Subject: Seven-row ride-on rice transplanter, 600 a year

We run a contracting fleet for rice growers and pay for our own repairs. We need a seven-row ride-on transplanter for one driver of up to 90 kg. We expect to take 600 a year. It should be a mid-priced machine, with wearing parts that we can change with hand tools.

Rows are 300 mm apart to suit our weeders. Nursery mats measure 580 x 280 x 25 mm and weigh about 6 kg. Each row should carry two mats (84 kg in all), with one more per row in reserve, and a 150 m run must not need reloading. We plant at 1.6 m/s, with hills 13 to 19 cm apart and 15 to 35 mm deep. Herbicide granules should go on in the same pass.

The hard pan lies under up to 20 cm of mud, and one side may drop 10 cm lower than the other; the planting must stay level. A stone in one row must not wreck the drive. On the last narrow pass we plant fewer rows.

At the headland the planting gear must lift clear within 4 s, and one U-turn must end on the next pass, whose line is already marked. Loaded, the machine must climb 12-degree field ramps. Without mats it may weigh 750 kg at most. It must fit a bay 3.7 m long, and our gateways are 3 m wide.

There is no mains supply in the fields. We need two hours' planting between stops of ten minutes, through a ten-hour day. Electrics are 12 V, like the rest of our fleet.

You weld, machine and assemble farm machinery by hand, and you have no press line for large panels. Please design to that.

# The design

**What the field asks of the machine**

Seven rows at 300 mm make a 2,100 mm pass. At 1.6 m/s and a middle spacing of 177 mm, each row needs 1.6 / 0.177 = 9 hills a second. The worst load case for balance is at the headland: planting unit halfway up, 84 kg of mats on it, full drive torque. The worst case for the wheels is mud over an uneven pan.

**Power without a mains supply**

I allow 1,100 N m at the wheels. At 34 rpm that is 3.9 kW. Planting needs about 1.1 kW more, an estimate. Through a hydrostatic transmission at 70 % efficiency the engine gives about 7 kW. Batteries behind the same transmission would hold 14 kWh for two hours, and refilling them in ten minutes takes 84 kW, which the field doesn't have. A bought 11.8 kW petrol twin with a 10 litre tank runs about three hours at 3.3 l/h.

The transmission gives 50 N m at its relief valve. Two 18:54 stages and a 17:68 final pair multiply this by 36, to 1,800 N m. A 12-degree ramp with mats, spares and a 90 kg driver needs about 1,200 N m: 8.75 kN x (sin 12° + 0.1 for rolling), on a 450 mm radius. That is above the steady 1,100, but only for the length of a ramp.

Limited-slip differentials serve both axles. They are rated at 300 N m and 600 at peak, against 275 and 450. If all the grip is at the rear, the 17 mm hexagon propeller shaft sees 450,000 / 923 = 490 MPa. Its 42CrMo4 yields at about 430 in shear in the usual temper, so a harder one must be specified, or the relief setting lowered. The gears are case-hardened 16MnCr5: the last gearbox pair carries 6.7 kN at the tooth, about 330 MPa on a 25.8 mm face.

**Wheels that stand on the pan**

Front portal reducers put the drive line 177 mm above the wheel centres. The lowest front hub casing is 245 mm above the pan, and the rear gear cases clear it by about 330 mm.

Two narrow wheels on each rear side share the soft ground. If the outer one carries its whole side, 3.1 kN acts 355 mm beyond the bearing. That gives 1.1 kN m and about 325 MPa in the 32 mm hexagon axle, before shocks. This bending reverses every turn, so the axle's fatigue life must be worked out before release.

The inner wheels run on the row lines at 600 mm, and the outer ones beside those at 900. A levelling rotor and winged floats close the ruts ahead of the claws. Whether hills stand there is to be tested; if not, the track must change.

At full lock the tie rods turn the inner front wheel 60 degrees and the outer 32. On a 1,000 mm wheelbase this is a turning radius of about 1,060 to 1,120 mm, so a U-turn lands about one pass over. The hydraulic gear gives 250 N m at the pitman arm and 400 at peak; what the wheels need in mud is to be tested.

**Lifting and levelling 2.1 m of planting gear**

A single pivoted arm is simpler, but would tip the unit through the whole lift angle. A parallelogram keeps it upright. Links of 580 mm swinging 64 degrees lift it 574 mm, and let it plant in mud from about 7 cm deep. Another 7 degrees down would push the levelling rotor 27 mm into the pan and a lowered marker about 50, so the controller stops the lift short of that. Longer links would need less swing, but would take shed length and load off the front axle.

The 50/30 cylinder pulls across the diagonal with 1,257 mm² x 18 MPa = 22.6 kN. That is 7.6 kN of lift at the hitch in its weakest position, against about 3 kN of load.

The unit rolls 6 degrees each way on a spindle. An 800 N actuator, 490 mm above it, gives 390 N m. It acts through two opposed springs, so the floats can still follow the mud. At the stops the springs pass about 330 N m; the mats and carrier at the end of their stroke unbalance the unit by about 160.

**Nine hills a second**

A crank arm that plants once a turn would run at 540 rpm. A rotary case with two arms halves that. Eccentric gears would shape the claw's path directly, but need special teeth. I use five equal 17-tooth gears, which are plain hobbing work, and let an offset crank slot rock each arm.

A snail cam draws back a spring-loaded pusher, which shoots out 18 mm to leave the plug in the mud. The claws are hardened 420 stainless sheet, each on two M5 screws.

Four chain cases drive two, two, one and two rows. Each has a 30 N m safety clutch that re-engages in time, so a stone stops only its own case. A lever throws the same clutch out for a narrow pass.

**Feeding the mats**

The lane and its extension are about 1,178 mm long, enough for two 580 mm mats. A self-reversing screw slides the carrier 264 mm in 13 turns, which makes 26 picks. Cleated belts then step the mats down. Gravity alone could leave a half-used mat hanging on its roots.

With a 13 mm bite, one mat gives 44 x 26 hills, or about 200 m. At the 18 mm bite and closest spacing, two mats still last nearly 200 m. Seven trays at the front corners hold the reserve.

**Keeping the front down**

The pieces sum to about 676 kg without mats, and the specification carries that until the machine is weighed. With the unit raised, mats and a 75 kg driver, an estimated 24 % stays on the front axle: 835 kg x 9.81 x 0.24 m = 1,970 N m against tipping. Four iron weights, just under 10 kg each and 1.5 m ahead of the rear axle, supply about 580 of that. Without them the 1,800 N m drive could lift the front. Halfway up, the level links hold the unit 230 mm further back, which takes off about 700 N m. Even with the unit up, 1,970 beats 1,800 by under a tenth, on estimated masses and without the thrust of pulling away. That can't be left to the driver: a lower relief setting and more front weight must keep full drive from tipping the machine, with the unit up, halfway up or on the ramp. Both must be worked out: the ramp needs 1,200 N m, or 1,300 once the 74 kg left to 750 are used up.

**Making 600 a year**

The frames are sawn box tube and laser-cut plate, welded and powder-coated. Welding distorts, so the axle flanges are faced and drilled, and the bearing seats reamed, afterwards. The propeller and take-off shafts keep 3 mm of play at each end.

The gear, planter and rotary cases and the arm bodies are gravity die-cast A356, with drafted walls and machined seats. The planter case halves alone come to 4,800 a year.

With no press line, the deck and covers are injection-moulded. The PP deck at 4 mm weighs 3.6 kg/m²; 1.5 mm steel sheet would weigh 11.8. The price is very large moulds for 600 shots a year. The floats are hollow rotationally moulded HDPE.

**Wiring, hoses and supply**

A 28 Ah battery and 20 A alternator feed one sealed controller, which needs 16.5 A with everything working. The unit's harness crosses the axes of the upper link pins, so lifting doesn't stretch it. The lift hose rounds the cylinder's pivot for the same reason. Cranking needs the brake pedal down.

**Assembly and repair**

The welded chassis takes its planting clutch, gearbox and differentials first, then engine, rear cases, steering and front wheels. The links and hitch follow, then the deck and controls, the planting frame, planter cases, cross shaft, rotor and carrier. The rotary cases are timed on flats and go on late.

The drive belt comes off through windows in the engine cradle. Removing a whole planter case or a mat belt is slower: the 1.6 m cross shaft, or the two 2.1 m roller shafts, must first be drawn out sideways.

**Check against the brief**

- Seven rows at 300 mm, 84 kg of mats, seven spares: met.
- 150 m without reloading: met, nearly 200 m at worst.
- 1.6 m/s: met on power; planting quality to be tested, above all at the closest spacing, where the rotary cases turn at about 400 rpm. Hills will lean an estimated 11 to 16 degrees.
- Hill spacing: met, 118 to 212 mm in five steps.
- Depth: met by design, 10 to 40 mm in five steps.
- Granules: a 7,000 rpm disc spreads them; coverage to be tested.
- 20 cm of mud: met, 245 mm at the lowest hub. Missed where the mud is under about 7 cm deep: there the lift stops before the floats reach it. A rotor and markers that can be set higher must be worked out.
- 10 cm side drop: 6 degrees covers 126 mm on the 1,200 mm track. Holding level at 10 cm with the carrier at the end of its stroke can take 41 mm for the angle and 25 for the springs, 66 in all. A 120 mm actuator has only 60 each way, and the floats can't be counted on for the rest, so this one has 150 mm of stroke, 75 each way, between mounts 445 mm apart; holding level is to be tested. Missed where the mud is under about 12 cm deep at the middle: there the rotor's end would meet the pan, so the controller gives less roll until the rotor can be set higher.
- Stone in a row: each case has its own 30 N m clutch; to be tested.
- Fewer rows: met for unbroken blocks of two to five. Six leaves a gap, and one is only the row right of centre. Other widths would need a clutch for each row; does the buyer plant them? Idle lanes keep feeding, so their mats must come off.
- Lift within 4 s: met, 64° / 24° a second = 2.7 s.
- U-turn and marked line: met on geometry; grip in mud to be tested.
- 12-degree ramp: missed while full drive can tip the machine on it. The estimated tipping limit is 16 degrees; to be tested once the relief setting and front weight are changed, first with gentle starts and then at full drive, with ballast in the driver's place and the levers worked by cable from the side. Steeper ramps are climbed in reverse.
- 750 kg: not yet shown. The 676 kg estimate leaves 74 kg for the added front weight; the finished machine must be weighed.
- 3.7 m bay: met, 3.31 m at the longest point of the lift.
- 3 m gateway: missed. The raised markers span 3.5 m. With both arms off it is 2.48 m. Bolts would take a spanner at every gateway, so one star knob holds each arm, with a nylon patch against shaking loose. Holders for the arms must still be worked out: each arm is 1.2 m long with a 336 mm wheel, and must ride clear of the driver and the carrier.
- 90 kg driver: the seat is laid out for 900 N; to be tested.
- Two hours between stops: about three, to be tested. Ten-hour day: three refills. The transmission's 2.1 kW of loss warms the oil some 53 K above the air through its 40 W/K cooler; whether that calls for a larger one must be worked out. 12 V: met.
- Hand-tool repairs: met for claws and drive belt; long shafts need room at the side. Missed for pressed-in bearings, which need a press or puller, and for tyres, which are bonded to their rims, so a worn one means a new wheel. Would the buyer take exchange wheels, and a screw puller with each machine?
- Mid price: not costed, which must be done before release; the deck moulds are the main risk.

A trade-off and a hazard remain. Changing the bite means moving spacers and lever stops with tools. Until the relief setting and the front weight are worked out, full drive can tip the machine.

The key alone would leave wheels and claws running when the driver gets off, and nobody behind them could reach it. So a switch in the seat has the controller stop both after half a second without the driver, and a red button on the back of the spreader cuts what the key cuts. Both are to be tested.

The lower relief setting, the added front weight, the higher setting for rotor and markers and the holders for the marker arms are not yet in the model that follows, and all must be settled before release.

design.py (build123d, millimetres) builds the pieces and their assembly, and ends with product, the parts list, where each made piece names the folder of its shop programs. Its other words: bodies: what moves as one, the first standing still; joins: how the copies of a body hold; joints: a tree, each at 0 in the pose drawn; stops: copies that meet at the end of a range; loops: pins that close a linkage; couples: gears, screws, belts and cables; followers: pushed along until they touch; rolls: how it runs on the floor; springs: their two ends; cables: drawn only; order: each copy with the way it comes from, and how far; show: about six seconds of the product at work; along: threaded on before the wire is fixed; carries: the load of its use; yearly: how many are made in a year; spec: the ratings, loads, sizes and flows of such a product; drives: what moves each axis; tools: tool points with their payload. Part 1 of 7:

FILE: design.py
"""Seven-row ride-on rice transplanter: x to its right, y forward, z up, origin on the ground under the rear axle."""

import functools
import math
from contextlib import contextmanager

from build123d import *


# ------------------------------------------------------------------ main sizes
# Wheels and travel drive
WHEELBASE, TRACK, OUTER_TRACK = 1000, 1200, 1700
REAR_R, FRONT_R = 450, 325
HEX, QUILL_HEX, AXLE_HEX, HEX_PLAY = 17, 27, 32, 0.1  # drive shafts, quill and wheel axles, across flats
FINAL_M, FINAL_PINION, FINAL_WHEEL, FINAL_TILT = 3, 17, 68, 24
FINAL_GAP = FINAL_M * (FINAL_PINION + FINAL_WHEEL) / 2
AXLE_Y = FINAL_GAP * math.cos(math.radians(FINAL_TILT))
DRIVE_Z = REAR_R + FINAL_GAP * math.sin(math.radians(FINAL_TILT))
GEAR_M, GEAR_PINION, GEAR_WHEEL = 2.5, 18, 54
GEAR_GAP = GEAR_M * (GEAR_PINION + GEAR_WHEEL) / 2
PTO_Z, INPUT_Z = DRIVE_Z + GEAR_GAP, DRIVE_Z + 2 * GEAR_GAP
PROP_X, PTO_X, BEVEL_BOX, AXLE_BOX = 77.5, 195, 100, 115
KINGPIN_X, FLANGE_X = 480, 420
# Chassis and deck
RAIL_X = 280
FLOOR_Z, REAR_DECK_Z, DECK_X, WALL = 870, 1070, 790, 4
# Lift linkage
LINK, LINK_UP, LINK_DOWN, LINK_GAP, HITCH_Y, HITCH_Z, ROLL = 580, 53, -11, 220, -445, 915, 6  # fully down and level, the rotor and a lowered marker clear the plane that the wheels stand on
WORKING = {"lift": 55, "levelling": 0}
PIVOT_Y = HITCH_Y + LINK * math.cos(math.radians(LINK_UP))
PIVOT_Z = HITCH_Z - LINK * math.sin(math.radians(LINK_UP))
# Planting unit
ROW, ROWS = 300, 7
ROW_X = [ROW * (k - ROWS // 2) for k in range(ROWS)]
PLANTER_X = (-750, -150, 450, 750)
PLANTER_SIDES = ((-1, 1), (-1, 1), (-1,), (-1, 1))  # which sides of each planter case carry a rotary case
PLANTER_PHASE = (12, 72, 72, 12)  # degrees of the rotary cases above forward, as they stand
BEAM, BEAM_Y, UNIT_Z = 60, -570, 800
CHAIN_PITCH, SPROCKET_TEETH, PLANTER_LINKS = 9.525, 15, 82  # 06B-1
CHAIN_WIDE, CHAIN_ROOM = 13.5, 11  # ISO 606: over the pins; each side of the middle, with 3.3 for the connecting link
CROSS_Y = -656
PLANTER_GAP = (PLANTER_LINKS - SPROCKET_TEETH) / 2 * CHAIN_PITCH
ROTARY_Y = CROSS_Y - PLANTER_GAP
# Carrier: an arc about an axis along x
LANE_R, LANE_AXIS_Y, LANE_AXIS_Z, LANE_FOOT, LANE_TOP = 2000, 984, -77, 62, 36
CARRIER_X, STROKE = 100, 264

X, Y, Z = Vector(1, 0, 0), Vector(0, 1, 0), Vector(0, 0, 1)
CUT = Mode.SUBTRACT
SIDES = (-1, 1)
SIDE_NAME = {-1: "left", 1: "right"}
WHITE, BLUE, GREEN, GREY, BLACK = "#f1f1ec plastic", "#2f6fd6 plastic", "#6aa526 plastic", "#8b9199 plastic", "#1d1f22 plastic"
FRAME_PAINT, WHITE_PAINT, SILVER_PAINT, CAST_LOOK, ZINC = "#23282f paint", "#eeeee8 paint", "#c2c4c2 paint", "#b5ae9f paint", "zinc steel"


# ------------------------------------------------------------------ features
def polar(r, degrees):
    return Vector(r * math.cos(math.radians(degrees)), r * math.sin(math.radians(degrees)))


def place(origin, z_dir=Z, x_dir=None):
    z_dir = Vector(z_dir).normalized()
    return Plane(origin, x_dir=x_dir or (Y if abs(z_dir.X) > 0.99 else X - z_dir * z_dir.X), z_dir=z_dir).location


def point(at, x=0, y=0, z=0):
    return (at * Pos(x, y, z)).position


def outline(corners, radius=0):
    """A face from corners (x, y) or (x, y, corner radius)."""
    spots, edges, ends = [Vector(c[0], c[1]) for c in map(tuple, corners)], [], []
    for k, c in enumerate(corners):
        r = c[2] if isinstance(c, tuple) and len(c) > 2 else radius
        p = spots[k]
        a, b = (spots[k - 1] - p).normalized(), (spots[(k + 1) % len(spots)] - p).normalized()
        half = math.radians(a.get_angle(b)) / 2
        ends.append((p + a * (r / math.tan(half)), p + (a + b).normalized() * (r / math.sin(half) - r), p + b * (r / math.tan(half))) if r else (p, None, p))
    for k, (start, middle, end) in enumerate(ends):
        if middle is not None:
            edges.append(Edge.make_three_point_arc(start, middle, end))
        if (ends[(k + 1) % len(ends)][0] - end).length > 1e-6:
            edges.append(Edge.make_line(end, ends[(k + 1) % len(ends)][0]))
    face = Face(Wire(edges))
    return face if face.normal_at().Z > 0 else -face


def both_sides(corners):
    return [*corners, *((-c[0], *c[1:]) for c in corners[::-1])]


def oblong(x0, x1, y0, y1, radius=0):
    return outline([(x0, y0), (x1, y0), (x1, y1), (x0, y1)], radius)


def hull(*circles):
    """The face round circles (x, r) that lie along the x axis."""
    leans = [math.degrees(math.acos((r0 - r1) / (x1 - x0))) for (x0, r0), (x1, r1) in zip(circles, circles[1:])]
    on = lambda c, a: Vector(c[0], 0) + polar(c[1], a)
    edges = [Edge.make_three_point_arc(*(on(circles[0], a) for a in (leans[0], 180, -leans[0]))),
             Edge.make_three_point_arc(*(on(circles[-1], a) for a in (leans[-1], 0, -leans[-1])))]
    for s in SIDES:
        edges += [Edge.make_line(on(a, s * lean), on(b, s * lean)) for a, b, lean in zip(circles, circles[1:], leans)]
        edges += [Edge.make_three_point_arc(*(on(c, s * a) for a in (p, (p + q) / 2, q))) for c, p, q in zip(circles[1:], leans, leans[1:])]
    face = Face(Wire.combine(edges)[0])
    return face if face.normal_at().Z > 0 else -face


def hexagon(flats):
    return outline([polar(flats / math.sqrt(3), 60 * k) for k in range(6)])


def disc(d):
    return Face(Wire.make_circle(d / 2))


def flatted(d, flat):
    """A round face with one flat, that far out along +x."""
    ends = [Vector(flat, s * math.sqrt(d * d / 4 - flat * flat)) for s in SIDES]
    return Face(Wire([Edge.make_line(*ends), Edge.make_three_point_arc(ends[1], (-d / 2, 0), ends[0])]))


def pad(face, z0, z1, draft=0, mode=Mode.ADD, plane=Plane.XY):
    """Extrudes a face from z0 to z1 of a plane; with draft it narrows toward z1."""
    base = plane.offset(z0) * (face if face.normal_at().Z > 0 else -face)
    extrude(base if z1 > z0 else -base, amount=abs(z1 - z0), taper=draft, mode=mode)


def block(x0, x1, y0, y1, z0, z1, mode=Mode.ADD):
    with Locations(((x0 + x1) / 2, (y0 + y1) / 2, (z0 + z1) / 2)):
        Box(abs(x1 - x0), abs(y1 - y0), abs(z1 - z0), mode=mode)


def boss(spots, way, d, length, draft=0, mode=Mode.ADD):
    with Locations(*[place(p, way) for p in spots]):
        ends = (Align.CENTER, Align.CENTER, Align.MIN)
        if draft:
            Cone(d / 2, d / 2 - length * math.tan(math.radians(draft)), length, align=ends, mode=mode)
        else:
            Cylinder(d / 2, length, align=ends, mode=mode)


def holes(spots, way, d, depth, draft=0):
    boss(spots, way, d, depth, draft, CUT)


def turned(*profile):
    """Revolves (diameter, z) corners about z."""
    revolve(Plane.XZ * outline([(d / 2, z) for d, z in profile]), Axis.Z)


def box_tube(x0, x1, y0, y1, z0, z1, wall=3):
    """Box section along the longest of the three spans."""
    spans = [(x0, x1), (y0, y1), (z0, z1)]
    k = max(range(3), key=lambda i: spans[i][1] - spans[i][0])
    plane, (u0, u1), (v0, v1) = (Plane.YZ, Plane.ZX, Plane.XY)[k], spans[(k + 1) % 3], spans[(k + 2) % 3]
    pad(oblong(u0, u1, v0, v1, 1.5 * wall), *spans[k], plane=plane)
    pad(oblong(u0 + wall, u1 - wall, v0 + wall, v1 - wall, wall / 2), *spans[k], mode=CUT, plane=plane)


def round_tube(d, wall, length):
    turned((d, 0), (d, length), (d - 2 * wall, length), (d - 2 * wall, 0))


def hex_shaft(length, flats=HEX, tap=0):
    pad(hexagon(flats), 0, length)
    if tap:
        holes([(0, 0, 0)], Z, tap, 2.6 * tap)
        holes([(0, 0, length)], -Z, tap, 2.6 * tap)


def square(half):
    return [(u * half, v * half) for u in SIDES for v in SIDES]


def handed(shape, plane=Plane.XZ):
    """The same piece for the other side."""
    with BuildPart() as part:
        add(shape)
        mirror(about=plane, mode=Mode.REPLACE)
    return part.part


def bent(corners, d, radius, wall=0):
    """Rod or tube along straights through the corners, with one bend radius."""
    with BuildLine(mode=Mode.PRIVATE) as path:
        FilletPolyline(*corners, radius=radius)
    start = Plane(corners[0], z_dir=Vector(corners[1]) - Vector(corners[0]))
    ring = Face(Wire.make_circle(d / 2, start), [Wire.make_circle(d / 2 - wall, start)] if wall else [])
    sweep(ring, path.wire())


def folded(corners, t, z0, z1, plane=Plane.XY):
    """Sheet of thickness t on the left of a line of corners, bent at an inside radius of 1.5 t, from z0 to z1."""
    spots = [Vector(c) for c in corners]
    ways = [(b - a).normalized() for a, b in zip(spots, spots[1:])]
    near, far = [], []
    for k, p in enumerate(spots):
        a, b = ways[max(k - 1, 0)], ways[min(k, len(ways) - 1)]
        q = p + Z.cross(a + b) * (t / (1 + a.dot(b)))
        turn = a.cross(b).Z
        inner, outer = (1.5 * t, 2.5 * t) if abs(turn) > 1e-9 else (0, 0)
        near.append((p.X, p.Y, outer if turn > 0 else inner))
        far.append((q.X, q.Y, inner if turn > 0 else outer))
    pad(outline(near + far[::-1]), z0, z1, plane=plane)


def gear_face(module, teeth, backlash, keep=None):
    """Involute teeth, 20 degrees, the first on +x; keep: a sector of that many teeth each side of it."""
    pitch = module * teeth / 2
    base, tip, root = pitch * math.cos(math.radians(20)), pitch + module, pitch - 1.25 * module
    roll = lambda r: math.degrees(math.tan(a := math.acos(min(base / r, 1))) - a)
    half = lambda r: 90 / teeth - math.degrees(backlash / 2 / pitch) + roll(pitch) - roll(r)
    low, step, edges = max(base, root), 360 / teeth, []
    flank = (low, low + 0.4 * (tip - low), tip)
    for k in range(-keep, keep + 1) if keep else range(teeth):
        for s in SIDES:
            edges.append(Edge.make_three_point_arc(*(polar(r, k * step + s * half(r)) for r in flank)))
            if low > root:
                edges.append(Edge.make_line(polar(root, k * step + s * half(low)), polar(low, k * step + s * half(low))))
        edges.append(Edge.make_line(polar(tip, k * step - half(tip)), polar(tip, k * step + half(tip))))
        if k != keep:
            edges.append(Edge.make_line(polar(root, k * step + half(low)), polar(root, (k + 1) * step - half(low))))
    if keep:
        edges.append(Edge.make_line(*(polar(root, s * (keep * step + half(low))) for s in SIDES)))
    face = Face(Wire.combine(edges)[0])
    return face if face.normal_at().Z > 0 else -face


def meshing(teeth, other_teeth, other_turn, line):
    """The turn of a gear that meshes with another, which sees it at the angle 'line'."""
    return (line + 180 + (180 + (line - other_turn) * other_teeth) / teeth + 1e-9) % (360 / teeth)


def dome(plan, z0, z1, draft, radius, inset=0, side=None):
    """A drafted body with a rounded top edge; side trims its top to a profile (y, z); inset gives the room inside a wall that thick."""
    inside = lambda face, by: Face(face.outer_wire().offset_2d(-by, kind=Kind.INTERSECTION)) if inset else face
    with BuildPart(mode=Mode.PRIVATE) as body:
        pad(inside(plan, inset / math.cos(math.radians(draft))), z0, z1 - inset, draft)
        if side:
            pad(inside(side, inset), -1000, 1000, mode=Mode.INTERSECT, plane=Plane.YZ)
        rim = [e for f in body.faces() if f.normal_at().Z > 0.4 for e in f.edges()]
        fillet([e for e in rim if sum(e.is_same(other) for other in rim) == 1], radius - inset)
    return body.part


def cup(plan, z0, z1, draft, radius, wall, side=None):
    """The shell of a dome, open below."""
    add(dome(plan, z0, z1, draft, radius, 0, side))
    add(dome(plan, z0, z1, draft, radius, wall, side), mode=CUT)


def slots(spots, wide, long, z0, z1):
    """Drafted slots along y, widest at z0."""
    slot = Solid.extrude_taper(oblong(-wide / 2, wide / 2, -long / 2, long / 2, 0.4 * wide), Z * abs(z1 - z0), 2)
    add([Pos(x, y, z0) * Rot(0, 180 * (z1 < z0), 0) * slot for x, y in spots], mode=CUT)


def arc_slot(radius, a0, a1, wide):
    """A face along an arc about the origin, with round ends."""
    on = lambda r, a: polar(radius + r * wide / 2, a)
    return Face(Wire([Edge.make_three_point_arc(on(r, a0), on(r, (a0 + a1) / 2), on(r, a1)) for r in SIDES]
                     + [Edge.make_three_point_arc(on(-1, a), on(0, a) + polar(wide / 2, a + out), on(1, a)) for a, out in ((a0, -90), (a1, 90))]))


def towards(at, x=0, y=0, z=0):
    """A direction of the frame 'at'."""
    return point(at, x, y, z) - at.position


# ------------------------------------------------------------------ lists that become the product
pieces, places, makers, body_of = {}, {}, {}, {}
joins, joints, couples, loops, followers, springs, stops, drives, order = [], [], [], [], [], [], [], [], []
open_steps = [order]


def piece(**entry):
    def listed(maker):
        folder = maker.__name__.removeprefix("make_")
        name = folder.replace("_", " ").capitalize()
        pieces[name] = entry if "bought" in entry else {"folder": folder, **entry}
        makers[name] = functools.cache(maker)
        return makers[name]
    return listed


def made(material, finish, **more):
    return piece(material=material, finish=finish, **more)


def bought(what, material, finish, grams, **more):
    return piece(bought=what, material=material, finish=finish, grams=grams, **more)


def tapped(d, spots, way, depth):
    pitch = {4: 0.7, 5: 0.8, 6: 1, 8: 1.25, 10: 1.5, 12: 1.75}[d]
    return [{"male": False, "d": d, "pitch": pitch, "from": Vector(p), "to": Vector(p) + Vector(way) * depth} for p in spots]


def stud(d, length):
    return [{**tapped(d, [(0, 0, 0)], -Z, length)[0], "male": True}]


def copy(name, body, at):
    places.setdefault(name, []).append(at)
    body_of[f"{name}-{len(places[name])}"] = body
    return f"{name}-{len(places[name])}"


def put(copies, way, travel=100):
    open_steps[-1].append({"put": list(copies), "from": Vector(way).normalized(), "travel": travel})


def comes_by(*moves):
    """The last thing put in comes by these moves, listed from its place outward."""
    open_steps[-1][-1] = {"put": open_steps[-1][-1]["put"], "path": list(moves)}


def fit(name, body, at=Location(), way=Z, travel=100, **joined):
    """Puts one copy, or a list of copies, in place; it comes from the side 'way'. joined: kind of join = the copies that it is joined to."""
    copies = [copy(name, body, a) for a in (at if isinstance(at, list) else [at])]
    put(copies, way, travel)
    for kind, others in joined.items():
        joins.extend([c, other, kind] for c in copies for other in ([others] if isinstance(others, str) else others))
    return copies if isinstance(at, list) else copies[0]


def lay(name, body, at, how):
    """A belt or chain, laid round its wheels."""
    open_steps[-1].append({"put": [copy(name, body, at)], "in_place": how})
    return open_steps[-1][-1]["put"][0]


@contextmanager
def aside(group, way, travel=200):
    """What is fitted inside is built on the bench, and then goes in as one."""
    open_steps.append([])
    yield
    steps = open_steps.pop()
    open_steps[-1].append({"group": group, "steps": steps})
    put(["@" + group], way, travel)


def joint(name, on, at, axis, kind="hinge", moves=None, **more):
    joints.append({"name": name, "type": kind, "on": on, "moves": moves or name, "at": Vector(at), "axis": Vector(axis), **more})


def couple(follows, drive, follower, driver, ratio=None, **more):
    couples.append({"follows": follows, "drive": drive, "between": [follower, driver], **({"ratio": ratio} if ratio else {}), **more})


# ------------------------------------------------------------------ standard parts
@functools.cache
def make_screw(standard, d, length):
    """ISO 4762 cap screw, ISO 7380 button head screw, DIN 6921 flange bolt or pan head tapping screw."""
    with BuildPart() as screw:
        shank = ((0, -length), (0.8 * d, -length), (d, 0.1 * d - length), (d, 0))
        if standard == "TAPPING":
            turned((0, -length), (1, -length), (d, 0.8 * d - length), (d, 0), (1.9 * d, 0), (1.9 * d, 0.48 * d), (1.3 * d, 0.83 * d), (0, 0.83 * d))
            block(-2, 2, -0.5, 0.5, 0.5 * d, d, CUT)
            block(-0.5, 0.5, -2, 2, 0.5 * d, d, CUT)
        elif standard == "ISO4762":
            head, key = {4: (7, 3), 5: (8.5, 4), 6: (10, 5), 8: (13, 6)}[d]
            turned(*shank, (head, 0), (head, 0.9 * d), (0.9 * head, d), (0, d))
            pad(hexagon(key), 0.45 * d, d, mode=CUT)
        elif standard == "ISO7380":
            head = {4: 7.6, 5: 9.5, 6: 10.5, 8: 14}[d]
            turned(*shank, (head, 0), (head, 0.08 * d), (0.9 * head, 0.22 * d), (0.44 * head, 0.55 * d), (0, 0.55 * d))
            pad(hexagon(0.6 * d), 0.2 * d, d, mode=CUT)
        else:
            flange, flats = {5: (11.8, 8), 6: (14.2, 10), 8: (18, 13), 10: (22.3, 15), 12: (26.6, 16)}[d]
            turned(*shank, (flange, 0), (flange, 0.15 * d), (flats, 0.35 * d), (0, 0.35 * d))
            pad(hexagon(flats), 0.1 * d, d)
    return screw.part


def screws(standard, d, length, body, spots, way, singly=False):
    """Screws whose heads bear at the spots, driven from the side 'way'. Those in shaft ends and on turning pieces go in with thread locker."""
    if singly:
        return [screws(standard, d, length, body, [p], way)[0] for p in spots]
    size = f"{'M' * (standard != 'TAPPING')}{d}x{length}"
    name = {"ISO4762": "Cap screw", "ISO7380": "Button screw", "DIN6921": "Flange bolt", "TAPPING": "Tapping screw"}[standard] + " " + size
    pieces[name] = {"bought": f"{standard} {size}", "finish": ZINC}
    if standard == "DIN6921":
        pieces[name] = {"bought": f"hexagon flange bolt DIN 6921 M{d} x {length}, 10.9, serrated", "material": "steel", "finish": ZINC, "grams": round(0.006 * d * d * (length + 2.5 * d), 1), "threads": stud(d, length)}
    makers[name] = functools.partial(make_screw, standard, d, length)
    return fit(name, body, [place(p, way) for p in spots], way, length + 5)


cap_screws, button_screws, bolts = (functools.partial(screws, standard) for standard in ("ISO4762", "ISO7380", "DIN6921"))
tapping_screws = functools.partial(screws, "TAPPING", 4.8)
BEARINGS = {"small": (HEX, 30, 47, 12), "medium": (QUILL_HEX, 40, 62, 16), "large": (AXLE_HEX, 54, 80, 18), "round": (25, 30, 47, 12)}  # bore (a hexagon, but for the last), inner ring, outside, width
SEATS = {size: round(row[2] - 0.02, 2) for size, row in BEARINGS.items()}  # N7
LEAD_IN = 0.8  # the chamfer at the mouth of a seat


@functools.cache
def make_bearing_ring(size, ring):
    flats, middle, outside, width = BEARINGS[size]
    with BuildPart() as part:
        rim = 0 if ring == "inner" else outside
        turned((rim, 0), (middle, 0), (middle, 3), (middle + 8, 3), (middle + 8, width - 3), (middle, width - 3), (middle, width), (rim, width))  # the inner ring with its balls
        if ring == "inner":
            pad(disc(flats) if size == "round" else hexagon(flats + HEX_PLAY), 0, width, mode=CUT)
        else:
            chamfer(part.edges().filter_by(GeomType.CIRCLE).group_by(SortBy.RADIUS)[-1], width / 15)
    return part.part


def bearing(size, at, housing, shaft, way):
    """A sealed ball bearing, pressed into the copy 'housing'. Its seals keep the grease in and the mud out."""
    rings, (flats, _, outside, width) = [], BEARINGS[size]
    for ring, body in (("inner", shaft), ("outer", body_of[housing])):
        name = f"{size.capitalize()} bearing {ring} ring"
        kind = "sealed ball bearing 6005-2RS, {} x {} x {}" if size == "round" else "sealed ball bearing, hexagon bore {} x {} x {}, triple lip"
        pieces[name] = {"bought": kind.format(flats, outside, width), "material": "steel", "finish": "steel", "grams": {"small": 50, "medium": 100, "large": 190, "round": 40}[size]}
        makers[name] = functools.partial(make_bearing_ring, size, ring)
        rings.append(copy(name, body, at))
    put(rings, way, 70)
    joins.append([rings[1], housing, "press"])
    return rings[0]


@functools.cache
def make_nut(d):
    flats, metal, height = {5: (8, 4.7, 6.2), 6: (10, 5.2, 7), 8: (13, 6.8, 9.2), 12: (18, 10.8, 14.4)}[d]
    with BuildPart() as part:
        pad(hexagon(flats), 0, metal)
        boss([(0, 0, metal)], Z, 0.94 * flats, height - metal, 20)
        holes([(0, 0, 0)], Z, d, height)
    return part.part


def nuts(d, body, spots, way):
    name = f"Lock nut M{d}"
    pieces[name], makers[name] = {"bought": f"ISO7040 M{d}", "finish": ZINC}, functools.partial(make_nut, d)
    return [fit(name, body, place(p, way), way, 20) for p in spots]


RIVET_HOLE = 9


@bought("blind rivet nut M6, knurled, flush head, grip 2 to 4.5", "steel", ZINC, 3.5, threads=tapped(6, [(0, 0, -5)], -Z, 9))
def make_rivet_nut():
    with BuildPart() as part:
        turned((7, 0), (RIVET_HOLE, 0), (RIVET_HOLE, -14), (6, -14), (6, -5), (7, -5))  # drawn before it is set
    return part.part


def rivet_nuts(tubes, spots, way=Z):
    """Set in the wall of each of these copies, after coating; spots and way are in the tube's own frame."""
    for tube in tubes:
        name, number = tube.rsplit("-", 1)
        at = places[name][int(number) - 1]
        fit("Rivet nut", body_of[tube], [at * place(p, way) for p in spots], towards(at, *way), 20, crimp=tube)


@bought("slotted spring pin ISO 8752 4 x 26", "spring steel", "blackened steel", 1.7)
def make_spring_pin():
    with BuildPart() as part:
        turned((2.4, -13), (3.6, -13), (4.04, -12.3), (4.04, 12.3), (3.6, 13), (2.4, 13))
    return part.part


@functools.cache
def make_seal(shaft, outside, width):
    with BuildPart() as part:
        lip, rim = shaft - 0.3, outside + 0.1
        turned((shaft + 0.8, 0), (rim, 0), (rim, width), (outside - 1.6, width), (outside - 1.6, 1.2), (shaft + 1.8, 1.2), (shaft + 1.2, width - 0.4), (lip, width - 0.8))
    return part.part


def seal(sizes, at, housing, way):
    """A lip seal (shaft, outside, width), pressed into the copy 'housing' with its lip toward +z of 'at'."""
    name = "Lip seal {}x{}x{}".format(*sizes)
    pieces[name] = {"bought": ("shaft seal G {} x {} x {}, NBR on a steel ring" if sizes[2] < 7 else "shaft seal DIN 3760 AS {} x {} x {}, NBR, with dust lip").format(*sizes), "material": "rubber NBR", "finish": "black rubber", "grams": round(sizes[1] / 10)}
    makers[name] = functools.partial(make_seal, *sizes)
    fit(name, body_of[housing], at, way, 12, press=housing)


@functools.cache
def make_tube_plug(d, bore):
    with BuildPart() as part:
        turned((0, 2.5), (d - 3, 2.5), (d - 0.4, 0), (bore + 0.08, 0), (bore + 0.08, -10), (bore - 1, -12), (bore - 3, -12), (bore - 3, 0), (0, 0))  # its ribs are drawn as one band
    return part.part


def plug(tube, d, wall, at, way):
    """Closes the end of a tube that opens toward 'way'."""
    name = f"Tube plug {d}"
    pieces[name] = {"bought": f"ribbed plug for round tube {d} x {wall}", "material": "LDPE", "finish": BLACK, "grams": round(d / 8)}
    makers[name] = functools.partial(make_tube_plug, d, d - 2 * wall)
    return fit(name, body_of[tube], place(at, way), way, 15, press=tube)


SLEEVE_HOLE = 8.1


@functools.cache
def make_sleeve(length):
    with BuildPart() as part:
        round_tube(8, 0.9, length)
    return part.part


def sleeves(length, body, spots, way):
    """They take the clamp force of M6 screws whose heads bear on plastic at the spots."""
    name = f"Screw sleeve {length}"
    pieces[name] = {"bought": f"compression limiter M6, 6.2 x 8 x {length}", "material": "steel", "finish": ZINC, "grams": round(0.16 * length, 1)}
    makers[name] = functools.partial(make_sleeve, length)
    fit(name, body, [place(p, -way) for p in spots], way, length + 5)


DOWEL, DOWEL_DEEP = {5: 7, 6: 9, 8: 11}, 4.2  # outside diameter, by the screw that passes through


@functools.cache
def make_hollow_dowel(d):
    with BuildPart() as part:
        outside = DOWEL[d] - 0.02
        turned((d + 0.4, -4), (outside - 0.6, -4), (outside, -3.5), (outside, 3.5), (outside - 0.6, 4), (d + 0.4, 4))
    return part.part


def dowels(d, body, spots, way):
    """They locate two halves on each other, round two of the screws that join them."""
    name = f"Hollow dowel {DOWEL[d]}"
    pieces[name] = {"bought": f"hollow dowel {DOWEL[d]} f7 x {d + 0.4} x 8, ground", "material": "steel", "finish": "steel", "grams": round(0.49 * d - 1.3, 1)}
    makers[name] = functools.partial(make_hollow_dowel, d)
    fit(name, body, [place(p, way) for p in spots], way, 10)


@bought("filler plug M10 x 10, hexagon head with bonded seal", "steel", ZINC, 14, threads=stud(10, 10))
def make_filler_plug():
    with BuildPart() as part:
        turned((0, -10), (8, -10), (10, -9), (10, 0), (17, 0), (17, 2), (0, 2))
        pad(hexagon(13), 1, 7)
    return part.part


def unit(way, travel, *parts):
    """The parts of one bought unit, each (name, body, place), put in together."""
    copies = [copy(*part) for part in parts]
    put(copies, way, travel)
    return copies


STRONG_STEEL = "structural steel S355"
STEEL, CAST_ALLOY, GEAR_STEEL, PROFILE = "mild steel S235", "aluminium A356", "case-hardening steel 16MnCr5", "aluminium 6063-T6"

# ------------------------------------------------------------------ chassis
TOP = FLOOR_Z - WALL  # top of the chassis tubes
RAIL_IN, RAIL_OUT, RAIL_LOW, RAIL_REAR, RAIL_FRONT = RAIL_X - 20, RAIL_X + 20, TOP - 60, 20, 1440
OUTRIGGER_Y, OUTRIGGER_END, DECK_SCREW_X = (410, 640, 880), 755, (330, 520, 715)
FRONT_OUTRIGGER_Y, FRONT_OUTRIGGER_END, PEDAL_X, FLOOR_BAR_Y = (1080, 1180, 1285), 610, 400, (880, 975)
REAR_TUBE_Y, REAR_TOP, REAR_SCREW_X = (100, -140), REAR_DECK_Z - WALL, (-620, -200, 200, 620)
FLOOR_SCREW_Y = (900, 1150, 1330)
ENGINE_Y, CRADLE_Z, CRANK_Z, ENGINE_FEET = 585, 620, 715, [(x * 150, 585 + y * 130) for x in SIDES for y in SIDES]
SEAT_HOOP_Y, TANK_Y, TANK_BAR_Y = (500, 700), 235, (150, 205)  # the fuel tank stands on two bars
STEER_Y, BRIDGE_Z, BRIDGE_HALF, RAKE = 1290, 600, 72, 20
CRADLE_Y, WEB_T, WEB_DEEP = (ENGINE_Y - 165, ENGINE_Y + 160), 3, 55
MOUNT_D, MOUNT_HIGH, BELT_STAY = 40, 25, Vector(-165, ENGINE_Y + 115, 700)  # the engine stands on rubber, and leans on a buffer against its belt's pull
PANEL_Y, PANEL_Z = 1100, 1187  # where the steering column meets the panel
COLUMN = place((0, PANEL_Y, PANEL_Z), Vector(0, -math.sin(math.radians(RAKE)), math.cos(math.radians(RAKE))))
UP_COLUMN = towards(COLUMN, z=1)
POST_X, POST_Y, POST_TOP, POST_D = 700, 1170, 1000, 42
RACK_TUBE = [(-POST_X, POST_Y, POST_TOP), (-POST_X, POST_Y, RAIL_LOW - POST_D / 2), (POST_X, POST_Y, RAIL_LOW - POST_D / 2), (POST_X, POST_Y, POST_TOP)]
STEP_X, STEP_Z = 735, 590
STEP_TUBE = [(0, OUTRIGGER_Y[0], TOP - 30), (0, OUTRIGGER_Y[0], STEP_Z - 10), (0, OUTRIGGER_Y[1], STEP_Z - 10), (0, OUTRIGGER_Y[1], TOP - 30)]
SIGHT_ROD = [(0, RAIL_FRONT - 20, TOP - 40), (0, RAIL_FRONT - 20, 750), (0, 1735, 750), (0, 1735, 1420)]
GUIDE_ARM = [(POST_X + POST_D / 2, POST_Y, 0), (815, POST_Y, 0), (815, 565, 0)]
FLANGE_HOLES, FLANGE_T, FLANGE_BORE, CASE_HALF, TOWER_X = square(32), 10, 40, 50, 45
AXLE_BOX_HOLES, SHIM = [(u * 48, v * 32) for u in SIDES for v in SIDES], 1
AXLE_BEAM, AXLE_BEAM_BORE, INNER_BEARING_X, AXLE_HOLES = 89, 75, 330, square(43)
FINAL_HOLES, FINAL_LINE = [*AXLE_HOLES, *((FINAL_GAP + u, v) for u, v in FLANGE_HOLES)], Vector(0, AXLE_Y, DRIVE_Z - REAR_R)
# The welded chassis goes on the boring mill: its flanges are faced and drilled, and the axle beam's seats and the rear cases' dowel holes reamed, in line
FINAL_DOWELS, FLANGE_STOCK = AXLE_HOLES[::3], 2
OIL_TANK_SCREWS = [(-185, STEER_Y + s * 40) for s in SIDES]
GEARBOX_X = PROP_X - AXLE_BOX / 2 - CASE_HALF
CLUTCH_Y = RAIL_REAR + 46
MEMBER_SCREW_X = 118
RAIL_NUTS, MEMBER_NUTS = [(0, y, TOP) for y in (TANK_Y, *FLOOR_SCREW_Y)], [(s * MEMBER_SCREW_X, 0, 0) for s in SIDES]
OUTRIGGER_NUTS, DECK_TUBE_NUTS = [(x, 0, TOP) for x in DECK_SCREW_X], [(x, 0, REAR_TOP) for x in REAR_SCREW_X]


@made(STEEL, FRAME_PAINT)
def make_chassis_rail():
    with BuildPart() as part:
        box_tube(-20, 20, RAIL_REAR, RAIL_FRONT, RAIL_LOW, TOP)
        holes(RAIL_NUTS, -Z, RIVET_HOLE, 3)
        holes([(-20, y, TOP - 17) for y in SEAT_HOOP_Y], X, 14.2, 40)
    return part.part


@made(STEEL, FRAME_PAINT)
def make_rail_sleeve():
    with BuildPart() as part:
        round_tube(14, 2.5, RAIL_OUT - RAIL_IN)
    return part.part


@made(STEEL, FRAME_PAINT)
def make_cross_member():
    with BuildPart() as part:
        box_tube(-RAIL_IN, RAIL_IN, -20, 20, -40, 0)
        holes(MEMBER_NUTS, -Z, RIVET_HOLE, 3)
    return part.part


@made(STEEL, FRAME_PAINT)
def make_lower_cross_member():
    with BuildPart() as part:
        box_tube(-RAIL_OUT, RAIL_OUT, -20, 20, -20, 20)
    return part.part


@made(STRONG_STEEL, FRAME_PAINT)
def make_outrigger():
    with BuildPart() as part:
        box_tube(RAIL_OUT, OUTRIGGER_END, -15, 15, TOP - 30, TOP)
        holes(OUTRIGGER_NUTS, -Z, RIVET_HOLE, 3)
    return part.part


@made(STRONG_STEEL, FRAME_PAINT)
def make_front_outrigger():
    with BuildPart() as part:
        box_tube(RAIL_OUT, FRONT_OUTRIGGER_END, -15, 15, TOP - 30, TOP)
        holes([(PEDAL_X, 0, TOP)], -Z, RIVET_HOLE, 3)
    return part.part


@made(STEEL, FRAME_PAINT)
def make_floor_bar():
    with BuildPart() as part:
        block(-RAIL_IN, RAIL_IN, -20, 20, TOP - 10, TOP)
    return part.part


@made(STRONG_STEEL, FRAME_PAINT)
def make_deck_post():
    with BuildPart() as part:
        box_tube(-15, 15, -15, 15, TOP, REAR_TOP - 30)
    return part.part


@made(STRONG_STEEL, FRAME_PAINT)
def make_deck_arm():
    with BuildPart() as part:
        box_tube(-15, 15, REAR_TUBE_Y[1] + 15, REAR_TUBE_Y[0] - 15, REAR_TOP - 30, REAR_TOP)
    return part.part


@made(STRONG_STEEL, FRAME_PAINT)
def make_deck_tube():
    with BuildPart() as part:
        box_tube(-700, 700, -15, 15, REAR_TOP - 30, REAR_TOP)
        holes(DECK_TUBE_NUTS, -Z, RIVET_HOLE, 3)
    return part.part


def hanger(*foot):
    pad(outline([(-96, TOP - 32, 5), (-96, 640, 40), *foot, (50, DRIVE_Z - 48, 40), (96, 640, 40), (96, TOP - 32, 5)]), -3, 3, plane=Plane.YZ)
    for z, d in ((DRIVE_Z, 60.4), (PTO_Z, 30), (735, 90)):
        holes([(-3, 0, z)], X, d, 6)


@made(STEEL, FRAME_PAINT)
def make_front_hanger():
    with BuildPart() as part:
        hanger((-50, DRIVE_Z - 48, 40))
    return part.part


@made(STEEL, FRAME_PAINT)
def make_rear_hanger():
    with BuildPart() as part:
        hanger((-AXLE_Y - 60, REAR_R + 24, 40), (-AXLE_Y - 60, REAR_R - 60, 56), (-AXLE_Y + 20, REAR_R - 60, 50))
        holes([(-3, -AXLE_Y, REAR_R)], X, AXLE_BEAM + 0.4, 6)
    return part.part


def bored_axle_beam(bore):
    with BuildPart(mode=Mode.PRIVATE) as part:
        end, mouth = FLANGE_X - FLANGE_T, 81
        seat = [(AXLE_BEAM, end), (mouth, end), (mouth, INNER_BEARING_X + 21), (bore, INNER_BEARING_X + 21 - 2 * (mouth - bore)), (bore, INNER_BEARING_X), (AXLE_BEAM_BORE, INNER_BEARING_X)]
        turned(*seat, *((d, -z) for d, z in seat[::-1]))
    return part.part


@made(STEEL, FRAME_PAINT)
def make_axle_beam():
    """Carries the machine's weight from wheel to wheel, and holds the inner bearing of each rear axle."""
    with BuildPart() as part:
        add(bored_axle_beam(SEATS["large"]))
        for s in SIDES:  # the reamer stops 1 short of the shoulder, in the bearing's chamfer
            turned(*((d, s * (INNER_BEARING_X + z)) for d, z in ((79.7, 0), (81, 0), (81, 1), (79.7, 1))))
    return part.part


@made(STEEL, FRAME_PAINT)
def make_axle_end_plate():
    with BuildPart() as part:
        pad(hull((0, 74), (FINAL_GAP, 60)), 0, FLANGE_T)
        holes([(0, 0, 0)], Z, 81, FLANGE_T)
        holes([(FINAL_GAP, 0, 0)], Z, 36, FLANGE_T)
        holes([(u, v, 0) for u, v in FINAL_HOLES], Z, 9, FLANGE_T)
        holes([(u, v, FLANGE_T) for u, v in FINAL_DOWELS], -Z, DOWEL[8], DOWEL_DEEP)
    return part.part


AXLE_TUBES = {"Right axle tube": PROP_X + AXLE_BOX / 2 + SHIM, "Front left axle tube": CASE_HALF - GEARBOX_X, "Rear left axle tube": AXLE_BOX / 2 - PROP_X}  # where each begins, outward from the middle


@made(STEEL, FRAME_PAINT)
def make_right_axle_tube():
    with BuildPart() as part:
        round_tube(60, 4, FLANGE_X - AXLE_TUBES["Right axle tube"] - 2 * FLANGE_T)
    return part.part


@made(STEEL, FRAME_PAINT)
def make_front_left_axle_tube():
    with BuildPart() as part:
        round_tube(60, 4, FLANGE_X - AXLE_TUBES["Front left axle tube"] - 2 * FLANGE_T)
    return part.part


@made(STEEL, FRAME_PAINT)
def make_rear_left_axle_tube():
    with BuildPart() as part:
        round_tube(60, 4, FLANGE_X - AXLE_TUBES["Rear left axle tube"] - 2 * FLANGE_T)
    return part.part


@made(STEEL, FRAME_PAINT)
def make_axle_flange():
    with BuildPart() as part:
        pad(oblong(-45, 45, -45, 45, 10), 0, FLANGE_T)
        holes([(0, 0, 0)], Z, FLANGE_BORE, FLANGE_T)
        holes([(u, v, 0) for u, v in FLANGE_HOLES], Z, 9, FLANGE_T)
    return part.part


def axle_box_flange(t):
    pad(oblong(-60, 60, -45, 45, 10), 0, t)
    holes([(0, 0, 0)], Z, FLANGE_BORE, t)
    holes([(u, v, 0) for u, v in AXLE_BOX_HOLES], Z, 9, t)


@made(STEEL, FRAME_PAINT)
def make_inner_axle_flange():
    with BuildPart() as part:
        axle_box_flange(FLANGE_T)
    return part.part


@made(STEEL, ZINC)
def make_axle_shim():
    """Chosen from 0.5 to 1.5, to fill what the welded flanges leave."""
    with BuildPart() as part:
        axle_box_flange(SHIM)
    return part.part


# The front weights balance the raised planting unit: with its mats and the driver, a quarter of the load stays on the front axle
WEIGHTS_X, WEIGHT_Z, WEIGHT_BOLTS, BUMPER_T = (-100, -40, 40, 100), 700, (-55, 55), 8


@made(STEEL, FRAME_PAINT)
def make_bumper_plate():
    with BuildPart() as part:
        pad(outline(both_sides([(10, 80, 9), (10, -80, 5), (130, -80, 20), (150, TOP - 6 - WEIGHT_Z, 5)])), -BUMPER_T, 0, plane=Plane.XZ)
        holes([(x, 0, z) for x in WEIGHTS_X for z in WEIGHT_BOLTS], Y, 13.5, BUMPER_T)
    return part.part


@functools.cache
def cast_front_weight():
    return dome(oblong(-29, 29, -100, 100, 16), 0, 130, 1.5, 10)


@made("cast iron", FRAME_PAINT)
def make_front_weight():
    with BuildPart() as part:
        add(cast_front_weight())
        holes([(0, y, 0) for y in WEIGHT_BOLTS], Z, 12, 30)
    return part.part


@made(STEEL, FRAME_PAINT)
def make_bevel_box_bracket():
    with BuildPart() as part:
        pad(outline([(-21, -GEAR_GAP + 10), (-21, -46, 4), (-46, -46, 4), (-46, 46, 8), (46, 46, 8), (46, -46, 4), (21, -46, 4), (21, -GEAR_GAP + 10)]), 0, FLANGE_T)
        holes([(0, -GEAR_GAP, 0)], Z, 60.1, FLANGE_T)
        holes([(0, 0, 0)], Z, 30, FLANGE_T)
        holes([(u, v, 0) for u, v in FLANGE_HOLES], Z, 8, FLANGE_T)
    return part.part


@made(STEEL, FRAME_PAINT)
def make_clutch_bracket():
    with BuildPart() as part:
        pad(oblong(-46, 46, -46, 92, 8), 0, 6)
        holes([(0, 0, 0)], Z, 44, 6)
        holes([(u, v, 0) for u, v in FLANGE_HOLES], Z, 9, 6)
    return part.part


@made(STEEL, FRAME_PAINT)
def make_tower_plate():
    with BuildPart() as part:
        pad(outline([(RAIL_REAR, TOP - 5), (-15, TOP - 5, 20), (PIVOT_Y - 30, PIVOT_Z + LINK_GAP + 15, 30), (PIVOT_Y - 30, PIVOT_Z - 25, 28), (-44, REAR_R - 54, 20), (0, REAR_R - 54), (0, 540, 40), (RAIL_REAR, 630)]), -3, 3, plane=Plane.YZ)
        holes([(-3, 0, REAR_R)], X, AXLE_BEAM + 0.1, 6)
        holes([(-3, PIVOT_Y, z) for z in (PIVOT_Z, PIVOT_Z + LINK_GAP)], X, 20.2, 6)
    return part.part


@made(STEEL, FRAME_PAINT)
def make_engine_cradle():
    with BuildPart() as part:
        folded([(-RAIL_IN, TOP - 35), (-RAIL_IN, CRADLE_Z - 4), (RAIL_IN, CRADLE_Z - 4), (RAIL_IN, TOP - 35)], 4, -CRADLE_Y[1], -CRADLE_Y[0], Plane.XZ)
        for x, y in ENGINE_FEET:  # the engine slides to tighten its belt
            pad(oblong(x - 4.5, x + 4.5, y - 16, y + 16, 4), CRADLE_Z - 4, CRADLE_Z, mode=CUT)
        pad(oblong(ENGINE_Y - 95, ENGINE_Y + 95, CRANK_Z - 75, CRANK_Z + 80, 40), -RAIL_IN, RAIL_IN, mode=CUT, plane=Plane.YZ)  # the belt comes off through these windows
        pad(oblong(-110, 110, ENGINE_Y - 110, ENGINE_Y + 110, 30), CRADLE_Z - 4, CRADLE_Z, mode=CUT)
    return part.part


@made(STEEL, FRAME_PAINT)
def make_steering_bridge():
    with BuildPart() as part:
        folded([(-RAIL_IN, TOP - 35), (-RAIL_IN, BRIDGE_Z - 4), (RAIL_IN, BRIDGE_Z - 4), (RAIL_IN, TOP - 35)], 4, -STEER_Y - BRIDGE_HALF, -STEER_Y + BRIDGE_HALF, Plane.XZ)
        holes([(0, STEER_Y, BRIDGE_Z)], -Z, 102, 4)
        holes([(u, STEER_Y + v, BRIDGE_Z) for u, v in square(52)] + [(x, y, BRIDGE_Z) for x, y in OIL_TANK_SCREWS], -Z, 9, 4)
    return part.part


@made(STEEL, FRAME_PAINT)
def make_bridge_web():
    """One along each edge makes a channel of the steering bridge."""
    with BuildPart() as part:
        low, top, inner = BRIDGE_Z + 5 - WEB_DEEP, TOP - 35, RAIL_IN - WEB_DEEP
        pad(outline(both_sides([(RAIL_IN, low, 20), (RAIL_IN, top), (RAIL_IN - 20, top, 5), (inner, top - 110, 20), (inner, low + WEB_DEEP, 20)])), -WEB_T / 2, WEB_T / 2, plane=Plane.XZ)
    return part.part


@made(STEEL, FRAME_PAINT)
def make_cradle_web():
    """One along each edge of the engine cradle: under the belt on the left, over the take-off shaft on the right."""
    with BuildPart() as part:
        left, right = CRADLE_Z - WEB_DEEP, CRADLE_Z - 10
        under = [(-RAIL_OUT, RAIL_LOW), (-RAIL_OUT, left, 40), (0, left, 40), (70, right, 40), (RAIL_OUT, right, 40), (RAIL_OUT, RAIL_LOW)]
        over = [(RAIL_IN - 4, RAIL_LOW), (RAIL_IN - 4, right + WEB_DEEP, 20), (50, right + WEB_DEEP, 40), (-20, CRADLE_Z, 40), (4 - RAIL_IN, CRADLE_Z, 6), (4 - RAIL_IN, RAIL_LOW)]
        pad(outline(under + over), -WEB_T / 2, WEB_T / 2, plane=Plane.XZ)
    return part.part


STAY_POST_Y, STAY_POST_T = CRADLE_Y[1] + WEB_T, 10


@made(STEEL, FRAME_PAINT)
def make_buffer_post():
    with BuildPart() as part:
        x, low, top = BELT_STAY.X, CRADLE_Z - 30, RAIL_LOW + 22
        pad(outline([(x - 20, low), (x + 20, low), (x + 20, top, 40), (-RAIL_IN, top), (-RAIL_IN, top - 38), (x - 20, top - 38, 10)]), -STAY_POST_T, 0, plane=Plane.XZ)
        holes([(x, 0, BELT_STAY.Z)], Y, 9, STAY_POST_T)
    return part.part


@made(STEEL, FRAME_PAINT)
def make_rack_tube():
    with BuildPart() as part:
        bent(RACK_TUBE, POST_D, 85, 3)
        holes([(s * POST_X - POST_D / 2, POST_Y, POST_TOP - 35) for s in SIDES], X, 9, POST_D)
    return part.part


@made(STRONG_STEEL, WHITE_PAINT)
def make_step_tube():
    with BuildPart() as part:
        bent(STEP_TUBE, 20, 45, 2)
    return part.part


@made(STEEL, WHITE_PAINT)
def make_step_tread():
    with BuildPart() as part:
        pad(oblong(-45, 45, -66, 66, 14), 0, 3)
        holes([(x * 27, y * 22, 0) for x in SIDES for y in range(-2, 3)], Z, 10, 3)
    return part.part


@made(STRONG_STEEL, FRAME_PAINT)
def make_sight_rod():
    with BuildPart() as part:
        bent(SIGHT_ROD, 12, 30)
    return part.part


@made(STRONG_STEEL, FRAME_PAINT)
def make_guide_arm():
    with BuildPart() as part:
        bent(GUIDE_ARM, 12, 40)
    return part.part


@made(STEEL, "#cfc48c paint")
def make_guide_rod():
    with BuildPart() as part:
        boss([(0, 0, 0)], Z, 10, 475)
    return part.part


def weld(name, body, at, way, *to, travel=120):
    return fit(name, body, at, way, travel, weld=to)


rails = {-1: fit("Chassis rail", "chassis", Pos(-RAIL_X, 0, 0))}
cross_members = [weld("Cross member", "chassis", Pos(0, y, TOP), Z, rails[-1]) for y in (RAIL_REAR + 20, RAIL_FRONT - 20)]
rails[1] = weld("Chassis rail", "chassis", Pos(RAIL_X, 0, 0), X, *cross_members)
for s in SIDES:
    weld("Rail sleeve", "chassis", [place((s * RAIL_IN, y, TOP - 17), X * s) for y in SEAT_HOOP_Y], X * s, rails[s], travel=50)
outriggers = {s: [weld("Outrigger", "chassis", Pos(0, y, 0) * Rot(0, 0, 90 - 90 * s), X * s, rails[s]) for y in OUTRIGGER_Y] for s in SIDES}
front_outriggers = [weld("Front outrigger", "chassis", Pos(0, y, 0) * Rot(0, 0, 90 - 90 * s), X * s, rails[s]) for s in SIDES for y in FRONT_OUTRIGGER_Y]
weld("Floor bar", "chassis", [Pos(0, y, 0) for y in FLOOR_BAR_Y + TANK_BAR_Y], Z, *rails.values())
posts = [weld("Deck post", "chassis", Pos(s * RAIL_X, REAR_TUBE_Y[0], 0), Z, rails[s]) for s in SIDES]
deck_tubes = [weld("Deck tube", "chassis", Pos(0, REAR_TUBE_Y[0], 0), Z, *posts)]
deck_tubes.append(weld("Deck tube", "chassis", Pos(0, REAR_TUBE_Y[1], 0), -Y, *[weld("Deck arm", "chassis", Pos(s * RAIL_X, 0, 0), -Y, deck_tubes[0]) for s in SIDES]))
hangers, axle_tubes = {}, {}
for y, end in ((AXLE_Y, "Rear"), (WHEELBASE, "Front")):
    for s in SIDES:
        hangers[y, s] = weld(f"{end} hanger", "chassis", Pos(s * (RAIL_OUT + 3), y, 0), -Z, rails[s])
        name = "Right axle tube" if s > 0 else f"{end} left axle tube"
        axle_tubes[y, s] = weld(name, "chassis", place((s * (AXLE_TUBES[name] + FLANGE_T), y, DRIVE_Z), X * s), X * s, hangers[y, s], travel=450)
        weld("Inner axle flange", "chassis", place((s * AXLE_TUBES[name], y, DRIVE_Z), X * s), -Z, axle_tubes[y, s])
axle_beam = weld("Axle beam", "chassis", place((0, 0, REAR_R), X), X, *[hangers[AXLE_Y, s] for s in SIDES], travel=850)
end_plate_at = {s: place((s * (FLANGE_X - FLANGE_T), 0, REAR_R), X * s, FINAL_LINE) for s in SIDES}

for s in SIDES:
    weld("Axle end plate", "chassis", end_plate_at[s], X * s, axle_beam, axle_tubes[AXLE_Y, s])
    weld("Axle flange", "chassis", place((s * (FLANGE_X - FLANGE_T), WHEELBASE, DRIVE_Z), X * s), X * s, axle_tubes[WHEELBASE, s])
weld("Bevel box bracket", "chassis", place((PTO_X + BEVEL_BOX / 2, WHEELBASE, PTO_Z), X), Z, axle_tubes[WHEELBASE, 1])
lower_member = weld("Lower cross member", "chassis", Pos(0, RAIL_REAR + 20, PTO_Z + 72), -Y, *[hangers[AXLE_Y, s] for s in SIDES])
weld("Clutch bracket", "chassis", place((PTO_X, CLUTCH_Y, PTO_Z), -Y), Y, lower_member, travel=15)
weld("Tower plate", "chassis", [Pos(s * (TOWER_X + 3), 0, 0) for s in SIDES], -Y, cross_members[0], lower_member, axle_beam)
for name, web, edges in (("Steering bridge", "Bridge web", (STEER_Y - BRIDGE_HALF, STEER_Y + BRIDGE_HALF)), ("Engine cradle", "Cradle web", CRADLE_Y)):
    strap = weld(name, "chassis", Location(), -Z, *rails.values())
    strap_webs = weld(web, "chassis", [Pos(0, y + s * WEB_T / 2, 0) for y, s in zip(edges, SIDES)], -Z, strap, *rails.values())
weld("Buffer post", "chassis", Pos(0, STAY_POST_Y, 0), Y, strap_webs[1], rails[-1], travel=40)
rack_tube = weld("Rack tube", "chassis", Location(), -Z, *rails.values())
sight_rod = weld("Sight rod", "chassis", Location(), -Z, cross_members[1])
weld("Bumper plate", "chassis", Pos(0, RAIL_FRONT, WEIGHT_Z), Z, cross_members[1], travel=250)
for s in SIDES:
    weld("Step tread", "chassis", Pos(s * STEP_X, sum(OUTRIGGER_Y[:2]) / 2, STEP_Z), Z, weld("Step tube", "chassis", Pos(s * STEP_X, 0, 0), -Z, *outriggers[s][:2]), travel=30)
    guide_arm = weld("Guide arm", "chassis", Pos(0, 0, 885) * Rot(0, 90 - 90 * s, 0), X * s, rack_tube)
    weld("Guide rod", "chassis", Pos(s * GUIDE_ARM[2][0], GUIDE_ARM[2][1] - 5, 500), -Y, guide_arm)
for tubes, spots in ((rails.values(), RAIL_NUTS), (cross_members, MEMBER_NUTS), (outriggers[-1] + outriggers[1], OUTRIGGER_NUTS), (front_outriggers, [(PEDAL_X, 0, TOP)]), (deck_tubes, DECK_TUBE_NUTS)):
    rivet_nuts(tubes, spots)
for end in (RACK_TUBE[0], RACK_TUBE[-1]):
    plug(rack_tube, POST_D, 3, end, Z)
fit("Front weight", "chassis", [place((x, RAIL_FRONT + BUMPER_T, WEIGHT_Z), Y) for x in WEIGHTS_X], Y)
bolts(12, 30, "chassis", [(x, RAIL_FRONT, WEIGHT_Z + z) for x in WEIGHTS_X for z in WEIGHT_BOLTS], -Y)

# ------------------------------------------------------------------ engine, transmission, axles and steering
GEAR_FACE, FINAL_FACE, BELT_X, PULLEY_D = 25.8, 31.6, -238, 132
FINAL_WHEEL_FACE, GEAR_SHIM = 31, 0.5
SHAFT_SEALS, PACKING, SEAL_SLEEVE = {"small": (28, 38, 7), "large": (50, 62, 7), "round": (25, 38, 7)}, 8, 16  # shaft or sleeve, outside, width
END_PLAY = 3  # at each end of a shaft that lies in two sockets, for the scatter of the welded chassis
GEARBOX_SHAFTS = [k * GEAR_GAP for k in range(3)]
GEARBOX_BOLTS = [(-48, 66), (45, 82), (135, 77), (232, 49)]
FINAL_BOLTS = [(-92, 74), (0, 117), (95, 90), (185, 44)]
PITMAN, PITMAN_SPREAD, KNUCKLE_ARM, KNUCKLE_SPREAD, LINKAGE_Z, STEER_LOCK, STEER_RATIO = 145, 22, -110, -20, 416, 45, 10.5  # at full lock the inner wheel turns 60 degrees, the outer 32: a U-turn ends 2100 over, on the next pass
TIE_ROD = math.hypot(KINGPIN_X + KNUCKLE_SPREAD - PITMAN_SPREAD, WHEELBASE + KNUCKLE_ARM - STEER_Y + PITMAN)
BALL_HIGH, BALL_STUD, ROD_END, ROD_END_THREAD = 17, 12, 62, 22  # a track rod end: its ball above the arm, its stud, its length, and how far it is screwed in
PORTAL_RATIO, HUB_LENGTH = 4 * FRONT_R / REAR_R, 100
SPACING_RATIO = 2 / 3  # the step for hills 177 apart; the other four are inside the bought gearbox


def case_shell(outside, inside, top, bottom, floor, screw_spots, d):
    """A case, open at its joint face 'top'. Its screw bosses draw with the die outside and with the core inside.
    Every case is packed with semi-fluid grease and closed on liquid gasket, as are the flanges of the axle tubes; every bore that opens to the outside has a lip seal or a cap."""
    spread = (top - bottom) * math.tan(math.radians(2))
    pad(outside, top, bottom, 2)
    boss([(x, y, top) for x, y in screw_spots], -Z, d, top - bottom, 2)
    with BuildPart(mode=Mode.PRIVATE) as room:
        pad(inside, top, bottom + floor, 2)
        holes([(x, y, bottom) for x, y in screw_spots], Z, d + 2 * spread, top - bottom, 2)
    add(room.part, mode=CUT)


def bearing_boss(x, size, depth, gap):
    """Inside a case half: the cored boss of one bearing, from the floor up to 'gap' under the joint face."""
    boss([(x, 0, 3 - depth)], Z, BEARINGS[size][2] + 13, depth - 3 - gap, 2)
    holes([(x, 0, -gap)], -Z, BEARINGS[size][1] - 2, depth - gap - 6, 3)


def bearing_seat(x, size, depth, gap, bore):
    holes([(x, 0, 0)], -Z, SEATS[size], gap + BEARINGS[size][3])
    holes([(x, 0, 0.2 - gap)], -Z, SEATS[size] + 2 * (LEAD_IN + 0.2), 2 * LEAD_IN, 45)
    pad(Pos(x, 0) * bore, 0, -depth, mode=CUT)


def filler_boss(spot, depth):
    """The halves lie opposite ways up, so that one has the filler and the other the drain."""
    boss([(*spot, 3 - depth)], Z, 21, 8, 2)


def case_screw_holes(spots, depth):
    """The halves are alike: counterbored on one side, tapped M6 on the other."""
    holes([(x, y, 0) for x, y in spots], -Z, 6.6, depth)
    holes([(x, y, -depth) for x, y in spots], Z, 11, depth - 30)
    holes([(x, -y, 0) for x, y in spots], -Z, 6, 25)
    holes(dowel_spots(spots), -Z, DOWEL[6], DOWEL_DEEP)


def dowel_spots(screw_spots):
    x, y = screw_spots[1]
    return [(x, s * y, 0) for s in SIDES]


def gear_case(circles, shafts, gap, flanges, spots, filler):
    case_shell(hull(*circles), hull(*((x, r - 6) for x, r in circles)), 0, -CASE_HALF, 6, [(x, s * y) for x, y in spots for s in SIDES], 19)
    for x, size in shafts:
        bearing_boss(x, size, CASE_HALF, gap)
    boss([(u, v, 3 - CASE_HALF) for u, v in flanges], Z, 18, 20, 2)
    filler_boss(filler, CASE_HALF)


def gear_case_holes(shafts, gap, flanges, spots, filler):
    for x, size in shafts:
        bearing_seat(x, size, CASE_HALF, gap, disc(BEARINGS[size][1] + 8))
    holes([(u, v, -CASE_HALF) for u, v in flanges], Z, 8, 19)
    holes([(*filler, -CASE_HALF)], Z, 10, 12)
    case_screw_holes(spots, CASE_HALF)


GEARBOX_PLAN = (list(zip(GEARBOX_SHAFTS, ("medium", "small", "small"))), 26, [(v, u) for u, v in AXLE_BOX_HOLES] + [(GEARBOX_SHAFTS[2] + u, v) for u, v in FLANGE_HOLES], GEARBOX_BOLTS, (GEAR_GAP, 54))
FINAL_PLAN = ([(0, "large"), (FINAL_GAP, "small")], 16, FINAL_HOLES, FINAL_BOLTS, (-36, 84))


@functools.cache
def cast_gearbox_half():
    with BuildPart() as part:
        gear_case([(0, 81), (GEAR_GAP, 80), (2 * GEAR_GAP, 70)], *GEARBOX_PLAN)
    return part.part


@made(CAST_ALLOY, "aluminium")
def make_gearbox_half():
    with BuildPart() as part:
        add(cast_gearbox_half())
        gear_case_holes(*GEARBOX_PLAN)
    return part.part


@functools.cache
def cast_rear_case_half():
    with BuildPart() as part:
        gear_case([(0, 116), (FINAL_GAP, 70)], *FINAL_PLAN)
    return part.part


@made(CAST_ALLOY, "aluminium")
def make_rear_case_half():
    with BuildPart() as part:
        add(cast_rear_case_half())
        gear_case_holes(*FINAL_PLAN)
        holes([(u, v, -CASE_HALF) for u, v in FINAL_DOWELS], Z, DOWEL[8], DOWEL_DEEP)
    return part.part


def spur_gear(module, teeth, face, flats):
    pad(gear_face(module, teeth, 0.25), -face / 2, face / 2)
    pad(hexagon(flats), -face, face, mode=CUT)


@made(GEAR_STEEL, "blackened steel")
def make_gearbox_pinion():
    with BuildPart() as part:
        spur_gear(GEAR_M, GEAR_PINION, GEAR_FACE, HEX + HEX_PLAY)
    return part.part


@made(GEAR_STEEL, "blackened steel")
def make_gearbox_wheel():
    with BuildPart() as part:
        spur_gear(GEAR_M, GEAR_WHEEL, GEAR_FACE, HEX + HEX_PLAY)
    return part.part


@made(GEAR_STEEL, "blackened steel")
def make_main_wheel():
    with BuildPart() as part:
        spur_gear(GEAR_M, GEAR_WHEEL, GEAR_FACE, QUILL_HEX + HEX_PLAY)
    return part.part


@made(GEAR_STEEL, "blackened steel")
def make_final_pinion():
    with BuildPart() as part:
        spur_gear(FINAL_M, FINAL_PINION, FINAL_FACE, HEX + HEX_PLAY)
    return part.part


@made(GEAR_STEEL, "blackened steel")
def make_final_wheel():
    with BuildPart() as part:
        spur_gear(FINAL_M, FINAL_WHEEL, FINAL_WHEEL_FACE, AXLE_HEX + 2 * HEX_PLAY)
    return part.part


@made(STEEL, "steel")
def make_gear_spacer():
    with BuildPart() as part:
        round_tube(26, 3, GEAR_FACE)
    return part.part


@made(STEEL, "steel")
def make_main_spacer():
    with BuildPart() as part:
        round_tube(38, 3, GEAR_FACE)
    return part.part


@made("stainless steel 304", "stainless steel")
def make_seal_sleeve():
    """Gives a lip seal a round track on a hexagon shaft."""
    with BuildPart() as part:
        round_tube(SHAFT_SEALS["small"][0], 2, SEAL_SLEEVE)
    return part.part


def packing(flats, bore):
    """Squeezed between a hexagon shaft and its sleeve, it shuts the way along the flats."""
    pad(disc(bore + 0.5), 0, PACKING)
    pad(hexagon(flats - 0.6), 0, PACKING, mode=CUT)


@made("rubber NBR", "black rubber")
def make_shaft_packing():
    with BuildPart() as part:
        packing(HEX, SHAFT_SEALS["small"][0] - 4)
    return part.part
